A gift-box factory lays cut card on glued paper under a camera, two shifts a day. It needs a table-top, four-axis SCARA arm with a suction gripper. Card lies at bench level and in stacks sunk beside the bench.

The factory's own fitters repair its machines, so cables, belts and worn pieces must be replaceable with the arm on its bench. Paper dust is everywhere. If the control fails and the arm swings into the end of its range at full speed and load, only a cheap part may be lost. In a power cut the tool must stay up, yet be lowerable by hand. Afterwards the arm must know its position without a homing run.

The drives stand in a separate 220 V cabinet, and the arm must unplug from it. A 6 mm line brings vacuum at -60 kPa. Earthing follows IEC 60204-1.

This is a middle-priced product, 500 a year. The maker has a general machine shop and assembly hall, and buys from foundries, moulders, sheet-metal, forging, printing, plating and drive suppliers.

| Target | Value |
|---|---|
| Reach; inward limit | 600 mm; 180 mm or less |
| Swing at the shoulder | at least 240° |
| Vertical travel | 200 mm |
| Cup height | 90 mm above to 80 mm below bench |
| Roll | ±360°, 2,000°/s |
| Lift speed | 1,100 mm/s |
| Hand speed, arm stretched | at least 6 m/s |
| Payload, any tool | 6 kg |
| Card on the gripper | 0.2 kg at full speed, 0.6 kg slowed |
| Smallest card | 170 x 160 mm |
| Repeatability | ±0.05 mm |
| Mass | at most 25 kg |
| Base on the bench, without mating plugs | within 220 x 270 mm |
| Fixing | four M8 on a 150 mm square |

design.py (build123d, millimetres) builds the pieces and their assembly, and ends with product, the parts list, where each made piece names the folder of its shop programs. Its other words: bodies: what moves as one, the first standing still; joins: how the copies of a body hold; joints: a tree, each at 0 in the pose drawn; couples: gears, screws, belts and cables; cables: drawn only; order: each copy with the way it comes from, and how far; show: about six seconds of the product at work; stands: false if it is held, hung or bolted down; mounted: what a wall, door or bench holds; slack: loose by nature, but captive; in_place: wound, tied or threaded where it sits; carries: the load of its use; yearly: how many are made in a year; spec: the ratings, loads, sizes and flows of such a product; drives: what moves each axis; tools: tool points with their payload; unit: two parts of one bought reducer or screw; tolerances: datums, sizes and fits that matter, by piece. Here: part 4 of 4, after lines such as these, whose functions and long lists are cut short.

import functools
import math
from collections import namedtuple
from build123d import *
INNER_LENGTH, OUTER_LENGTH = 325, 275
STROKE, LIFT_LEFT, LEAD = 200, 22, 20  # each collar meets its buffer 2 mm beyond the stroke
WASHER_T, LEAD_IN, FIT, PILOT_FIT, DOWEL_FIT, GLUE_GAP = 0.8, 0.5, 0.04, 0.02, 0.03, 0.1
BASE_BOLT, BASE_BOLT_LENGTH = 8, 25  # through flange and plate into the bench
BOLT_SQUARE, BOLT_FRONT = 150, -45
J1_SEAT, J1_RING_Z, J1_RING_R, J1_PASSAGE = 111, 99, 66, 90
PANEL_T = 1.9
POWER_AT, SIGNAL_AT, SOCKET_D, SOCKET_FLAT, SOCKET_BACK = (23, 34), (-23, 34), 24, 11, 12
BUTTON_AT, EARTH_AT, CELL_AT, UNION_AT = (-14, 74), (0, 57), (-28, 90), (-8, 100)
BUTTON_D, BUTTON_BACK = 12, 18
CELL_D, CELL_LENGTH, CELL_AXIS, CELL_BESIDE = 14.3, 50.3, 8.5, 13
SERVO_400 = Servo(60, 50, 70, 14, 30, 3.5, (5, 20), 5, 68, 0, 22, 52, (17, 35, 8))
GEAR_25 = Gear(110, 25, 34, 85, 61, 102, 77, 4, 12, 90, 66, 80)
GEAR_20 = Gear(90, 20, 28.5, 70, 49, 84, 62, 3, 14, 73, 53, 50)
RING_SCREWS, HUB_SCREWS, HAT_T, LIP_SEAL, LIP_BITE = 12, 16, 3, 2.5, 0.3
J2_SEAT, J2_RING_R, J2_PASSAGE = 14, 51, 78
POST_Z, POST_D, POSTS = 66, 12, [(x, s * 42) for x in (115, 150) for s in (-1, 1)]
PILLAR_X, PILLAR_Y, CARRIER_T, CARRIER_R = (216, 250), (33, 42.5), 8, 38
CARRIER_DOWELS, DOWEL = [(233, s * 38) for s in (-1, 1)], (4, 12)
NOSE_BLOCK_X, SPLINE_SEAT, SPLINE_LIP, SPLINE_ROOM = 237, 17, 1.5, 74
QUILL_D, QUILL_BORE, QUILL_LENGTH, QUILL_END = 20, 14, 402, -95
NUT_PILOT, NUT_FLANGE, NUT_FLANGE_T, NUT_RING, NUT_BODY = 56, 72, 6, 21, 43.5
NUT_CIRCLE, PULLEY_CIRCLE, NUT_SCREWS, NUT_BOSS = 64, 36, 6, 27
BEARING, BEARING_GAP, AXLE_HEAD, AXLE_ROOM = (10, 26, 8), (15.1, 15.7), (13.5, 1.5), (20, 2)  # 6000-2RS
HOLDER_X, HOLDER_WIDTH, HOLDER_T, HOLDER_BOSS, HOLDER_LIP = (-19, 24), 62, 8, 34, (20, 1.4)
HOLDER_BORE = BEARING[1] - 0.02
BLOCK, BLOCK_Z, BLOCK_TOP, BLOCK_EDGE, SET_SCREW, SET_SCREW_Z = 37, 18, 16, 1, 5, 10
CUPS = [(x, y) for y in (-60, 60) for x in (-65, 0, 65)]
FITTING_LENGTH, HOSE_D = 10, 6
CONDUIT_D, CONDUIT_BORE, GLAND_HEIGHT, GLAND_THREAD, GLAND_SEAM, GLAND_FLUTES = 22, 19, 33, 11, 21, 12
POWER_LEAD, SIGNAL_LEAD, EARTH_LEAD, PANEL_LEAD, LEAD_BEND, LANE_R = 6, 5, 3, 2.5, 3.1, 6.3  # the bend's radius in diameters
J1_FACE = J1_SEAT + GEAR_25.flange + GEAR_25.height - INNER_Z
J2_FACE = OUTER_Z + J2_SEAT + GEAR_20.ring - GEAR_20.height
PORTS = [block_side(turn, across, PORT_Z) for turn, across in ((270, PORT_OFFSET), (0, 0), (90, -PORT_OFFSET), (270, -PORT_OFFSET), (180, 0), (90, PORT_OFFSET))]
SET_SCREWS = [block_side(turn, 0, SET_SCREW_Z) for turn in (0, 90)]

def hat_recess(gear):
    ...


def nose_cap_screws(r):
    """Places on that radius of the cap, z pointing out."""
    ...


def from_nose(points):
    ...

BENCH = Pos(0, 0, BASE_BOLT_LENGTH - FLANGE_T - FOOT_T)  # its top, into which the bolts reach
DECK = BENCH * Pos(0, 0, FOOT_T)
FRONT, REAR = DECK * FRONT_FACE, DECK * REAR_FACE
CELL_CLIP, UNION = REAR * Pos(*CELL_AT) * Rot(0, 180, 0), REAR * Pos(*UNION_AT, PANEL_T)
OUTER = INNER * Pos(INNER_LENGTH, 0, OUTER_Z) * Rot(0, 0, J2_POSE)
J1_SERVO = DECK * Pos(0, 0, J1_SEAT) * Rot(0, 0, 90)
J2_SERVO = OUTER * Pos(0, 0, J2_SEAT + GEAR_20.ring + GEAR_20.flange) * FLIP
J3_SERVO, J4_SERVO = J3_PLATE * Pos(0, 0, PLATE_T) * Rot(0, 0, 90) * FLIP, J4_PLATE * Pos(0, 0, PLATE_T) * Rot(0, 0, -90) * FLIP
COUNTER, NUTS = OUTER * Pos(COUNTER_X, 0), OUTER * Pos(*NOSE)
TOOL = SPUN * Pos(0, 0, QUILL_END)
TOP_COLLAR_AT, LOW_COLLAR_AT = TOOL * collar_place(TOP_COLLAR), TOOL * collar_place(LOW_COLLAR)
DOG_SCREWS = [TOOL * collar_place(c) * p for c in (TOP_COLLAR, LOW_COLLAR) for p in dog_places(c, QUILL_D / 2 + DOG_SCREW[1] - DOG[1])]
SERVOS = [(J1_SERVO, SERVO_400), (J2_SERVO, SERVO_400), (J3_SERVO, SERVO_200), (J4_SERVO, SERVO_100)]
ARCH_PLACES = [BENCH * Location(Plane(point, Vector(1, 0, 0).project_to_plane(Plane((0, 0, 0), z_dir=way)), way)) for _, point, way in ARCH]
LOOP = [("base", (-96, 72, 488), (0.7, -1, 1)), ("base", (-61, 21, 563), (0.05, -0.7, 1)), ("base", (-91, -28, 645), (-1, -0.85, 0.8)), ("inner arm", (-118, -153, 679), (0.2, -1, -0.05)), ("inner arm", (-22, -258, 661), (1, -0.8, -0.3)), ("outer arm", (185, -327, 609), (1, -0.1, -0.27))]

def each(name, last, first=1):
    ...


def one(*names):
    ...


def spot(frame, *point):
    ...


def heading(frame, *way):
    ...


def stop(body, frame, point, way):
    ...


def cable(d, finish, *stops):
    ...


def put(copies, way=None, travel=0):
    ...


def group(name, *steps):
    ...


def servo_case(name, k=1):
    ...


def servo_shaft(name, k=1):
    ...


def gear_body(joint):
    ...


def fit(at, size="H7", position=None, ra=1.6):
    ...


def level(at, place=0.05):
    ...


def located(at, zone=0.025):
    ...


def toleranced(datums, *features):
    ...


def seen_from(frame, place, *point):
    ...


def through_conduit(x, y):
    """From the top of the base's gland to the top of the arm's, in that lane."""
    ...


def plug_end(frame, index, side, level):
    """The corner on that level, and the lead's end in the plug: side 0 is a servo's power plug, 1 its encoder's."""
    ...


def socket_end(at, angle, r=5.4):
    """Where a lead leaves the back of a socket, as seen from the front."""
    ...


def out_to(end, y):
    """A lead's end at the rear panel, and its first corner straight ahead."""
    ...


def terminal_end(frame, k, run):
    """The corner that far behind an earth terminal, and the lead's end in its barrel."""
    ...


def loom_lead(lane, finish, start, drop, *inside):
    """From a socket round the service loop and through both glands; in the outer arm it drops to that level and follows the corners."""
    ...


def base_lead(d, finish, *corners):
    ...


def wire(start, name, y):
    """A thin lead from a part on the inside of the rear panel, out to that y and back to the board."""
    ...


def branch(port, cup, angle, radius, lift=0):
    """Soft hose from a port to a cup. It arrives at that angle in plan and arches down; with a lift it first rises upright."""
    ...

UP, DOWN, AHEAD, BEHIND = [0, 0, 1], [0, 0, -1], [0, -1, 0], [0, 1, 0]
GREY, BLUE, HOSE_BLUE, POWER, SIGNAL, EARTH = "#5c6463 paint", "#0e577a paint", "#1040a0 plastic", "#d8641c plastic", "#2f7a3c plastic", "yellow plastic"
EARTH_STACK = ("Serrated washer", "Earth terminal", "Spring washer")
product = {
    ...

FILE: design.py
    "couples": [
        {"follows": "J1 rotor", "drive": "shoulder", "ratio": GEAR_25.ratio + 1, "between": ["J1 wave generator-1", "J1 circular spline-1"], "unit": True},
        {"follows": "J2 rotor", "drive": "elbow", "ratio": -GEAR_20.ratio - 1, "between": ["J2 wave generator-1", "J2 circular spline-1"], "unit": True},
        # The screw nut also turns one for one with the roll, so that the quill keeps its height; only the lift's share is coupled
        {"follows": "screw nut", "drive": "lift", "ratio": -360 / LEAD, "between": ["Ball screw nut-1", "Quill-1"], "unit": True},
        {"follows": "J3 rotor", "drive": "screw nut", "between": ["J3 motor pulley-1", "Screw nut pulley-1"], "belt": "J3 belt-1"},
        {"follows": "countershaft", "drive": "roll", "between": ["Counter pulley-1", "Spline nut pulley-1"], "belt": "J4 belt-1"},
        {"follows": "J4 rotor", "drive": "countershaft", "between": ["J4 motor pulley-1", "Counter pulley-1"], "belt": "J4 motor belt-1"},
    ],
    "drives": [
        {"joint": "shoulder", "by": ["Arm servo stator-1", "Arm servo rotor-1"], "rated": 60, "peak": 135, "speed": 375},
        {"joint": "elbow", "by": ["Arm servo stator-2", "Arm servo rotor-2"], "rated": 25, "peak": 55, "speed": 588},
        {"joint": "lift", "by": ["J3 servo stator-1", "J3 servo rotor-1"], "rated": 240, "peak": 600, "speed": 1100, "brake": True, "with": "roll"},
        # The quill keeps its height only while both nuts stand: 6 kg ask 0.21 N m of the spline nut, and its brake holds 3.6
        {"joint": "roll", "by": ["J4 servo stator-1", "J4 servo rotor-1"], "rated": 3.4, "peak": 9, "speed": 2000, "brake": True},
    ],
    # 6 kg is the arm's rating at the quill's end, for any tool. The cups hold 92 N at -60 kPa; with a friction of 0.5 and a factor of 2 the suction plate
    # is rated for 0.24 kg of card at full speed (92 m/s2 with shoulder and elbow turning together), and for 0.7 kg with the tool limited to 28 m/s2 (55 % of both speeds).
    "tools": [{"on": "Air block-1", "at": spot(TOOL, 0, 0, -BLOCK_Z), "payload_kg": 6}],

    # Rails, all from the controller's cabinet, which holds the mains fuses and whose two-channel stop circuit cuts the four drives and drops both brakes:
    #   220 V three-phase from each drive, through the power socket: J1 and J2 2.8 A (8.4 peak), J3 1.6 A (4.8), J4 1 A (3).
    #     Orange screened leads of 6 mm with ETFE cores: 4 x 0.75 mm2 to J1 and J2, 4 x 0.5 and a brake pair of 0.25 to J3 and J4.
    #   5 V, 0.2 A and serial data for each absolute encoder, through the encoder socket: green screened leads of 5 mm, 3 x 2 x 0.14 mm2.
    #   24 V, 0.7 A, through the power socket to the board: the brake contact and the fused release button feed the J3 brake (0.4 A) and the J4 brake (0.3 A), by two cores of their orange leads.
    #   3.6 V, 0.1 mA, from the cell through a diode and a resistor to the battery cores of the four encoder leads.
    #   Earth: three leads of 1.5 mm2 from the power socket, to the stud on the rear panel and to a screw of their own in the base and in the outer arm; the inner arm holds nothing live.
    #   Vacuum: ejector and valve in the cabinet, to the union on the rear panel.
    "cables": [
        cable(CONDUIT_D, "#2a2c2c rubber", *through_conduit(0, 0)),
        # J1's leads lie in a loop on the base's floor
        base_lead(POWER_LEAD, POWER, *out_to(socket_end(POWER_AT, 180), 128), (-42, 84, 18), (48, 84, 18), (48, 39, 18), *plug_end(DECK, 0, 0, 18)),
        base_lead(SIGNAL_LEAD, SIGNAL, *out_to(socket_end(SIGNAL_AT, 0), 126), (46, 96, 11), (-49, 96, 11), (-49, 34.5, 11), *plug_end(DECK, 0, 1, 11)),
        loom_lead(0, POWER, socket_end(POWER_AT, 0), 144, *plug_end(OUTER, 1, 0, 144)),
        loom_lead(1, SIGNAL, socket_end(SIGNAL_AT, 180), 151, *plug_end(OUTER, 1, 1, 151)),
        loom_lead(5, POWER, socket_end(POWER_AT, 270), 144, (50, 28, 144), *plug_end(OUTER, 2, 0, 140)),
        loom_lead(6, SIGNAL, socket_end(SIGNAL_AT, 270), 151, (20, 16, 151), (90, 28, 177.5), *plug_end(OUTER, 2, 1, 177.5)),
        loom_lead(3, POWER, socket_end(POWER_AT, 90), 144, (35, -27, 144), (55, -29, 110), *plug_end(OUTER, 3, 0, 110)),
        loom_lead(2, SIGNAL, socket_end(SIGNAL_AT, 90), 151, (15, -15, 151), *plug_end(OUTER, 3, 1, 165)),
        loom_lead(4, EARTH, socket_end(POWER_AT, 0, 0), 152, (-28, 34, 142), *terminal_end(OUTER, 1, 12)),
        base_lead(EARTH_LEAD, EARTH, *out_to(socket_end(POWER_AT, 315, 8), 123), (0, 123, 21), *terminal_end(DECK, 0, 23)),
        base_lead(EARTH_LEAD, EARTH, *out_to(socket_end(POWER_AT, 135, 8), 75), (-50, 75, 46), *terminal_end(DECK, 2, 11)),
        wire(socket_end(POWER_AT, 58, 8.7), "supply", 121),
        wire(socket_end(POWER_AT, 32, 8.7), "brake", 125),
        wire(socket_end(SIGNAL_AT, 135, 8), "encoders", 113),
        wire(seen_from(DECK, REAR, *BUTTON_AT, PANEL_T - BUTTON_BACK), "button", 108),
        wire(seen_from(DECK, CELL_CLIP, CELL_BESIDE, CELL_LENGTH / 2 - 8, CELL_AXIS), "cell", 129.7),
        cable(HOSE_D, HOSE_BLUE, stop("base", UNION, (10, 17, 6), (0, 1, 0)), stop("base", BENCH, (-20, 147, 270), (-0.25, -0.08, 1)), stop("base", BENCH, (-72, 122, 390), (-0.42, -0.33, 1)),
              stop("base", ARCH_PLACES[0], (-(CONDUIT_D + HOSE_D) / 2, 0, 0), UP), *[stop(body, BENCH, p, way) for body, p, way in LOOP],
              stop("quill", TOOL, (-2, 0, QUILL_LENGTH), (0.15, 0, -1)), stop("quill", TOOL, (0, 0, QUILL_LENGTH - 40), (0, 0, -1)), stop("quill", TOOL, (0, 0, 3.5), (0, 0, -1))),
        # Soft 6 x 4 polyurethane, which takes a bend of 10 mm radius without kinking
        branch(PORTS[0], CUPS[0], 245, 13),
        branch(PORTS[1], CUPS[1], 270, 10.5, 9),
        branch(PORTS[2], CUPS[2], 295, 13),
        branch(PORTS[3], CUPS[3], 115, 16),
        branch(PORTS[4], CUPS[4], 90, 10.5, 9),
        branch(PORTS[5], CUPS[5], 45, 17),
    ],
    "order": [
        put(["Foot plate-1"]),
        put(each("Base dowel", 2), UP, 15),
        put(["Base-1"], UP, 20),
        put(each("Foot plate screw, thread lock", 4), DOWN, 20),
        group("J1 servo", put(servo_case("Arm servo") + servo_shaft("Arm servo")), put(["Shaft key-1"], heading(J1_SERVO, 1, 0, 0), 40),
              put(["Servo O-ring-1"], UP, 35), put(["J1 motor flange-1"], UP, 35), put(each("Servo screw, thread lock", 4), DOWN, 105), put(["J1 flange O-ring-1"], UP, 25)),
        put(["@J1 servo"], UP, 115),
        put(gear_body("J1"), UP, 25),
        put(each("J1 ring screw, thread lock", RING_SCREWS), UP, 60),
        put(["J1 wave generator-1"], UP, 50),
        put(["Shaft end washer-1"], UP, 25),
        put(["Shaft end screw, thread lock-1"], UP, 35),
        put(["J1 hub O-ring-1"], UP, 40),
        put(["Stop screw, thread lock-1"], UP, 75),
        group("inner arm", put(["Inner arm-1"]), put(each("J1 stop buffer", 2), DOWN, 12)),
        put(["@inner arm"], UP, 35),
        put(each("J1 hub screw, thread lock", HUB_SCREWS), UP, 50),
        put(["Shoulder cap-1"], UP, 30),
        put([*each("Joint cap screw", 4), "Stop screw, thread lock-2"], UP, 65),
        group("J2 servo", put(servo_case("Arm servo", 2) + servo_shaft("Arm servo", 2)), put(["Shaft key-2"], heading(J2_SERVO, 1, 0, 0), 40),
              put(["Servo O-ring-2"], DOWN, 35), put(["J2 motor flange-1"], DOWN, 35), put(each("Servo screw, thread lock", 8, 5), UP, 105), put(["J2 flange O-ring-1"], DOWN, 25)),
        group("outer arm", put(["Outer arm-1"]), put(each("Carrier dowel", 2), UP, 15), put(each("J2 stop buffer", 2), DOWN, 15), put(gear_body("J2"), UP, 65), put(["@J2 servo"], UP, 55), put(each("J2 ring screw, thread lock", RING_SCREWS), UP, 135),
              put(["J2 wave generator-1"], DOWN, 65), put(["Shaft end washer-2"], DOWN, 40), put(["Shaft end screw, thread lock-2"], DOWN, 50), put(["J2 hub O-ring-1"], DOWN, 25)),
        put(["@outer arm"], UP, 30),
        put(each("J2 hub screw, thread lock", HUB_SCREWS), DOWN, 85),
        put(["Elbow cap-1"], DOWN, 15),
        put(each("Joint cap screw", 8, 5), DOWN, 15),
        # The spline nut never leaves its quill; pulley and belt go on over the top end
        put(one("Spline nut bearing", "Spline nut", "Quill"), UP, 245),
        put(each("Nut flange screw, thread lock", NUT_SCREWS), UP, 65),
        put(["Spline nut pulley-1"], UP, 290),
        put(each("Pulley screw, thread lock", 6), UP, 55),
        group("countershaft", put(["Bearing holder-1"]), put(["Countershaft bearing outer ring-2", "Countershaft bearing inner ring-2"], DOWN, 20),
              put(one("Countershaft bearing outer ring", "Countershaft bearing inner ring"), DOWN, 12), put(["Countershaft-1"], DOWN, 40)),
        put(["@countershaft"], UP, 70),
        put(["Countershaft spacer-1"], UP, 50),
        put(["Counter pulley-1"], UP, 60),
        put(["J4 motor belt-1"], UP, 60),
        put(["J4 belt-1"], UP, 290),
        put(["Belt flange washer-1"], UP, 30),
        put(["Countershaft screw, thread lock-1"], UP, 40),
        # The J4 belt is tensioned and its holder clamped before the J4 servo takes up the first belt
        put(each("Slot washer", 12, 9), DOWN, 50),
        put([*each("Holder screw", 4), "Holder jack screw, thread lock-1"], DOWN, 60),
        group("J4 servo", put(servo_case("J4 servo") + servo_shaft("J4 servo") + one("J4 servo brake")), put(["J4 shaft key-1"], heading(J4_SERVO, 1, 0, 0), 30), put(["J4 motor plate-1"], DOWN, 55),
              put(each("Motor plate screw, thread lock", 8, 5), UP, 125), put(["J4 motor pulley-1"], DOWN, 25), put(["J4 shaft end washer-1"], DOWN, 5), put(["J4 shaft end screw, thread lock-1"], DOWN, 12)),
        put(["@J4 servo"], UP, 65),
        put(each("Slot washer", 8, 5), UP, 115),
        put(each("Slot screw", 8, 5), UP, 125),
        put(["Tension screw, thread lock-2"], heading(OUTER, -1, 0, 0), 22),
        group("screw nut", put(["Nut carrier-1"]), put(one("Screw nut bearing", "Ball screw nut"), UP, 20), put(["Stop cap-1"], UP, 30), put(each("Stop cap screw, thread lock", NUT_SCREWS), UP, 60), put(["Quill buffer-1"], UP, 15),
              put(["Screw nut pulley-1"], DOWN, 10), put(each("Pulley screw, thread lock", 12, 7), DOWN, 30), put(["J3 belt-1"], DOWN, 25)),
        # The screw nut runs off its keeper sleeve into the open end of the ball track, and spins in its bearing on the way down
        put(["@screw nut"], UP, 270),
        put(each("Carrier screw", 4), UP, 60),
        group("J3 servo", put(servo_case("J3 servo") + servo_shaft("J3 servo") + one("J3 servo brake")), put(["Shaft key-3"], heading(J3_SERVO, 1, 0, 0), 40), put(["J3 motor plate-1"], DOWN, 35),
              put(each("Motor plate screw, thread lock", 4), UP, 110), put(["J3 motor pulley-1"], DOWN, 30), put(["Shaft end washer-3"], DOWN, 5), put(["Shaft end screw, thread lock-3"], DOWN, 15)),
        put(["@J3 servo"], UP, 110),
        put(each("Slot washer", 4), UP, 105),
        put(each("Slot screw", 4), UP, 115),
        put(["Tension screw, thread lock-1"], heading(OUTER, -1, 0, 0), 22),
        put(["Near cable bracket-1"], UP, 130),
        put(["Far cable bracket-1"], UP, 135),
        put(each("Bracket screw, thread lock", 4), UP, 145),
        put(each("Fork screw, thread lock", 2), UP, 10),
        # The loom is fitted and changed whole: its sockets drop through the base's top and reach out of the rear opening,
        # and its plugs, gland and nut pass the cover's hole before the gland slides into the forks. The cover waits on the conduit
        group("base gland", put(["Gland plate-1"]), put(["Conduit gland-1", "Gland swivel-1"], UP, 15), put(["Gland nut-1"], DOWN, 12)),
        put(["@base gland"], UP, 15),
        put(each("Gland plate screw", 4), UP, 50),
        group("arm gland", put(["Conduit gland-2", "Gland swivel-2"]), put(["Grommet-1"], DOWN, 25), put(["Gland nut-2"], DOWN, 10)),
        put(["@arm gland"], heading(OUTER, -1, 0, 0), 60),
        *[{"put": [f"{plug}-{k + 1}"], "path": [[7 * v for v in heading(SERVOS[k][0], 1, 0, 0)], [0, 0, 110]]} for k in (1, 2, 3) for plug in ("Motor plug", "Encoder plug")],
        *[{"put": [f"{name}-2"], "path": [[0, 0, 30], [40 * v for v in heading(OUTER, 0, 1, 0)]]} for name in EARTH_STACK],
        put(["Earth screw-1"], UP, 140),
        *[put([copy], BEHIND, 30) for copy in (*[f"{name}-3" for name in EARTH_STACK], "Earth screw-2")],
        put(one("Motor plug", "Encoder plug"), BEHIND, 125),
        group("rear panel", put(["Rear panel-1"]), put([*each("Board standoff", 4), "Earth stud-1", "Brake release button-1", "Hose union-1"], BEHIND, 25), put(one("Hose union screw", "Cell clip screw"), BEHIND, 25),
              put(one("Button nut", "Battery and brake board", "Cell clip"), AHEAD, 25), *[put(one(name), AHEAD, 25) for name in EARTH_STACK],
              put(["Earth nut-1", *each("Board screw", 4), *each("Panel lock nut", 2)], AHEAD, 30), put(["Encoder backup cell-1"], UP, 50),
              put(one("Power socket", "Encoder socket"), AHEAD, 45), put(each("Socket nut", 2), BEHIND, 25)),
        put(["@rear panel"], BEHIND, 35),
        put(each("Rear panel screw", 7), BEHIND, 30),
        put(["Front cover-1"], AHEAD, 20),
        put(each("Front cover screw", 7), AHEAD, 25),
        put(["Cover-1"], UP, 270),
        put(each("Cover screw", 5), UP, 165),
        put(["Top collar-1"], UP, 15),
        group("nose cap", put(["Nose cap-1"]), put(["Quill buffer-2"], DOWN, 10)),
        put(["@nose cap"], DOWN, 100),
        *[put([f"Nose cap screw, thread lock-{k + 1}"], heading(NUTS * place, 0, 0, 1), 10) for k, place in enumerate(nose_cap_screws(0))],
        put(["Low collar-1"], DOWN, 40),
        *[put([f"Dog screw, thread lock-{k + 1}"], heading(place, 0, 0, 1), 15) for k, place in enumerate(DOG_SCREWS)],
        put(["Collar screw-1"], heading(TOP_COLLAR_AT, 0, 1, 0), 30),
        put(["Collar screw-2"], heading(LOW_COLLAR_AT, 0, 1, 0), 30),
        group("gripper", put(["Air block-1"]), *[put([f"Hose fitting-{k + 1}"], heading(TOOL * port, 0, 0, 1), 25) for k, port in enumerate((*PORTS, Location()))],
              put(["Gripper plate-1"], DOWN, 10), put([*each("Gripper plate screw, thread lock", 4), *each("Cup stem", 6)], DOWN, 20), put(each("Stem nut, thread lock", 6), UP, 45), put(each("Suction cup", 6), DOWN, 10)),
        put(["@gripper"], DOWN, 25),
        *[put([f"Tool set screw, thread lock-{k + 1}"], heading(TOOL * place, 0, 0, 1), 15) for k, place in enumerate(SET_SCREWS)],
        {"put": one("Hose tie", "Conduit tie"), "in_place": "tied"},
        # The finished robot is bolted to its bench; each bolt slides in under the base's shoulder
        *[{"put": each("Bench bolt", k + 1, k), "path": [[0, 0, BASE_BOLT_LENGTH + 0.5], [side * 40, 0, 0]]} for k, side in ((1, -1), (3, 1))],
    ],
    "show": [
        {"move": {"shoulder": 30, "elbow": -20, "roll": -10, "lift": LIFT_LEFT}, "seconds": 0.8},
        {"move": {"lift": -83}, "seconds": 0.6},
        {"move": {"lift": LIFT_LEFT}, "seconds": 0.6},
        {"move": {"shoulder": -25, "elbow": -140, "roll": 255}, "seconds": 1.6},
        {"move": {"lift": -83}, "seconds": 0.6},
        {"move": {"lift": LIFT_LEFT}, "seconds": 0.6},
        {"move": {"shoulder": 0, "elbow": 0, "roll": 0, "lift": 0}, "seconds": 1.4},
    ],
    "carries": [{"on": ["Air block-1"], "newtons": 60}],
    "tolerances": {
        "Base": toleranced([(80, 0, 0), (GEAR_25.od / 2, 0, J1_SEAT + 5)], fit((GEAR_25.od / 2, 0, J1_SEAT + 5), "H8"), level((0, J1_PASSAGE / 2 + 2, J1_SEAT))),
        "Inner arm": toleranced([(0, 0, J1_FACE), (GEAR_25.hub / 2, 0, J1_FACE - 1)], fit((GEAR_25.hub / 2, 0, J1_FACE - 1)), fit((INNER_LENGTH + GEAR_20.hub / 2, 0, J2_FACE + 1), position=0.06)),
        # Dowels and pillars are held to the spline nut's bore, and the carrier's dowel holes to the screw nut's, so that both nuts stand in line
        "Outer arm": toleranced([(OUTER_LENGTH + NUT_PILOT / 2 + 4, 0, SPLINE_SEAT), (OUTER_LENGTH + NUT_PILOT / 2, 0, SPLINE_SEAT - 5), (GEAR_20.od / 2, 0, J2_SEAT + 5)],
                                fit((OUTER_LENGTH + NUT_PILOT / 2, 0, SPLINE_SEAT - 5)), fit((GEAR_20.od / 2, 0, J2_SEAT + 5), position=0.06),
                                *[located((*at, POST_Z - 3), 0.03) for at in CARRIER_DOWELS], *[level((x + 5, y, POST_Z), 0.02) for x, y in CARRIER_DOWELS]),
        "Nut carrier": toleranced([(CARRIER_R - 2, 0, 0), (NUT_PILOT / 2, 0, 2)], fit((NUT_PILOT / 2, 0, 2)), level((CARRIER_R - 2, 0, CARRIER_T), 0.02),
                                  located((*from_nose(CARRIER_DOWELS)[0], 3)), level((CARRIER_DOWELS[1][0] - OUTER_LENGTH + (DOWEL[0] + DOWEL_FIT) / 2, CARRIER_DOWELS[1][1], 3), 0.02)),
        "Bearing holder": toleranced([(HOLDER_BOSS / 2, 0, 0), (HOLDER_BORE / 2, 0, 5)], fit((HOLDER_BORE / 2, 0, 5))),
        "Countershaft": toleranced([(AXLE_HEAD[0] / 2 - 1, 0, 0), (BEARING[0] / 2, 0, BEARING[2])], fit((BEARING[0] / 2, 0, BEARING[2]), "js5", ra=0.8)),
        **{f"{joint} motor flange": toleranced([(0, 30, 0), (SERVO_400.spigot / 2, 0, 2)], fit((SERVO_400.spigot / 2, 0, 2)), fit((hat_recess(gear) - PILOT_FIT / 2, 0, gear.flange + 0.7), "js6", 0.025))
           for joint, gear in (("J1", GEAR_25), ("J2", GEAR_20))},
    },
    "stands": False,
    "mounted": ["Foot plate-1", *each("Bench bolt", 4)],
    "spec": {"grams": 20700, "volts": 220, "watts": 1100, "mates": [["Base-1", f"holes {BOLT_SQUARE}"]], "loads": [{"on": "Air block-1", "newtons": 150, "way": UP}]},
}
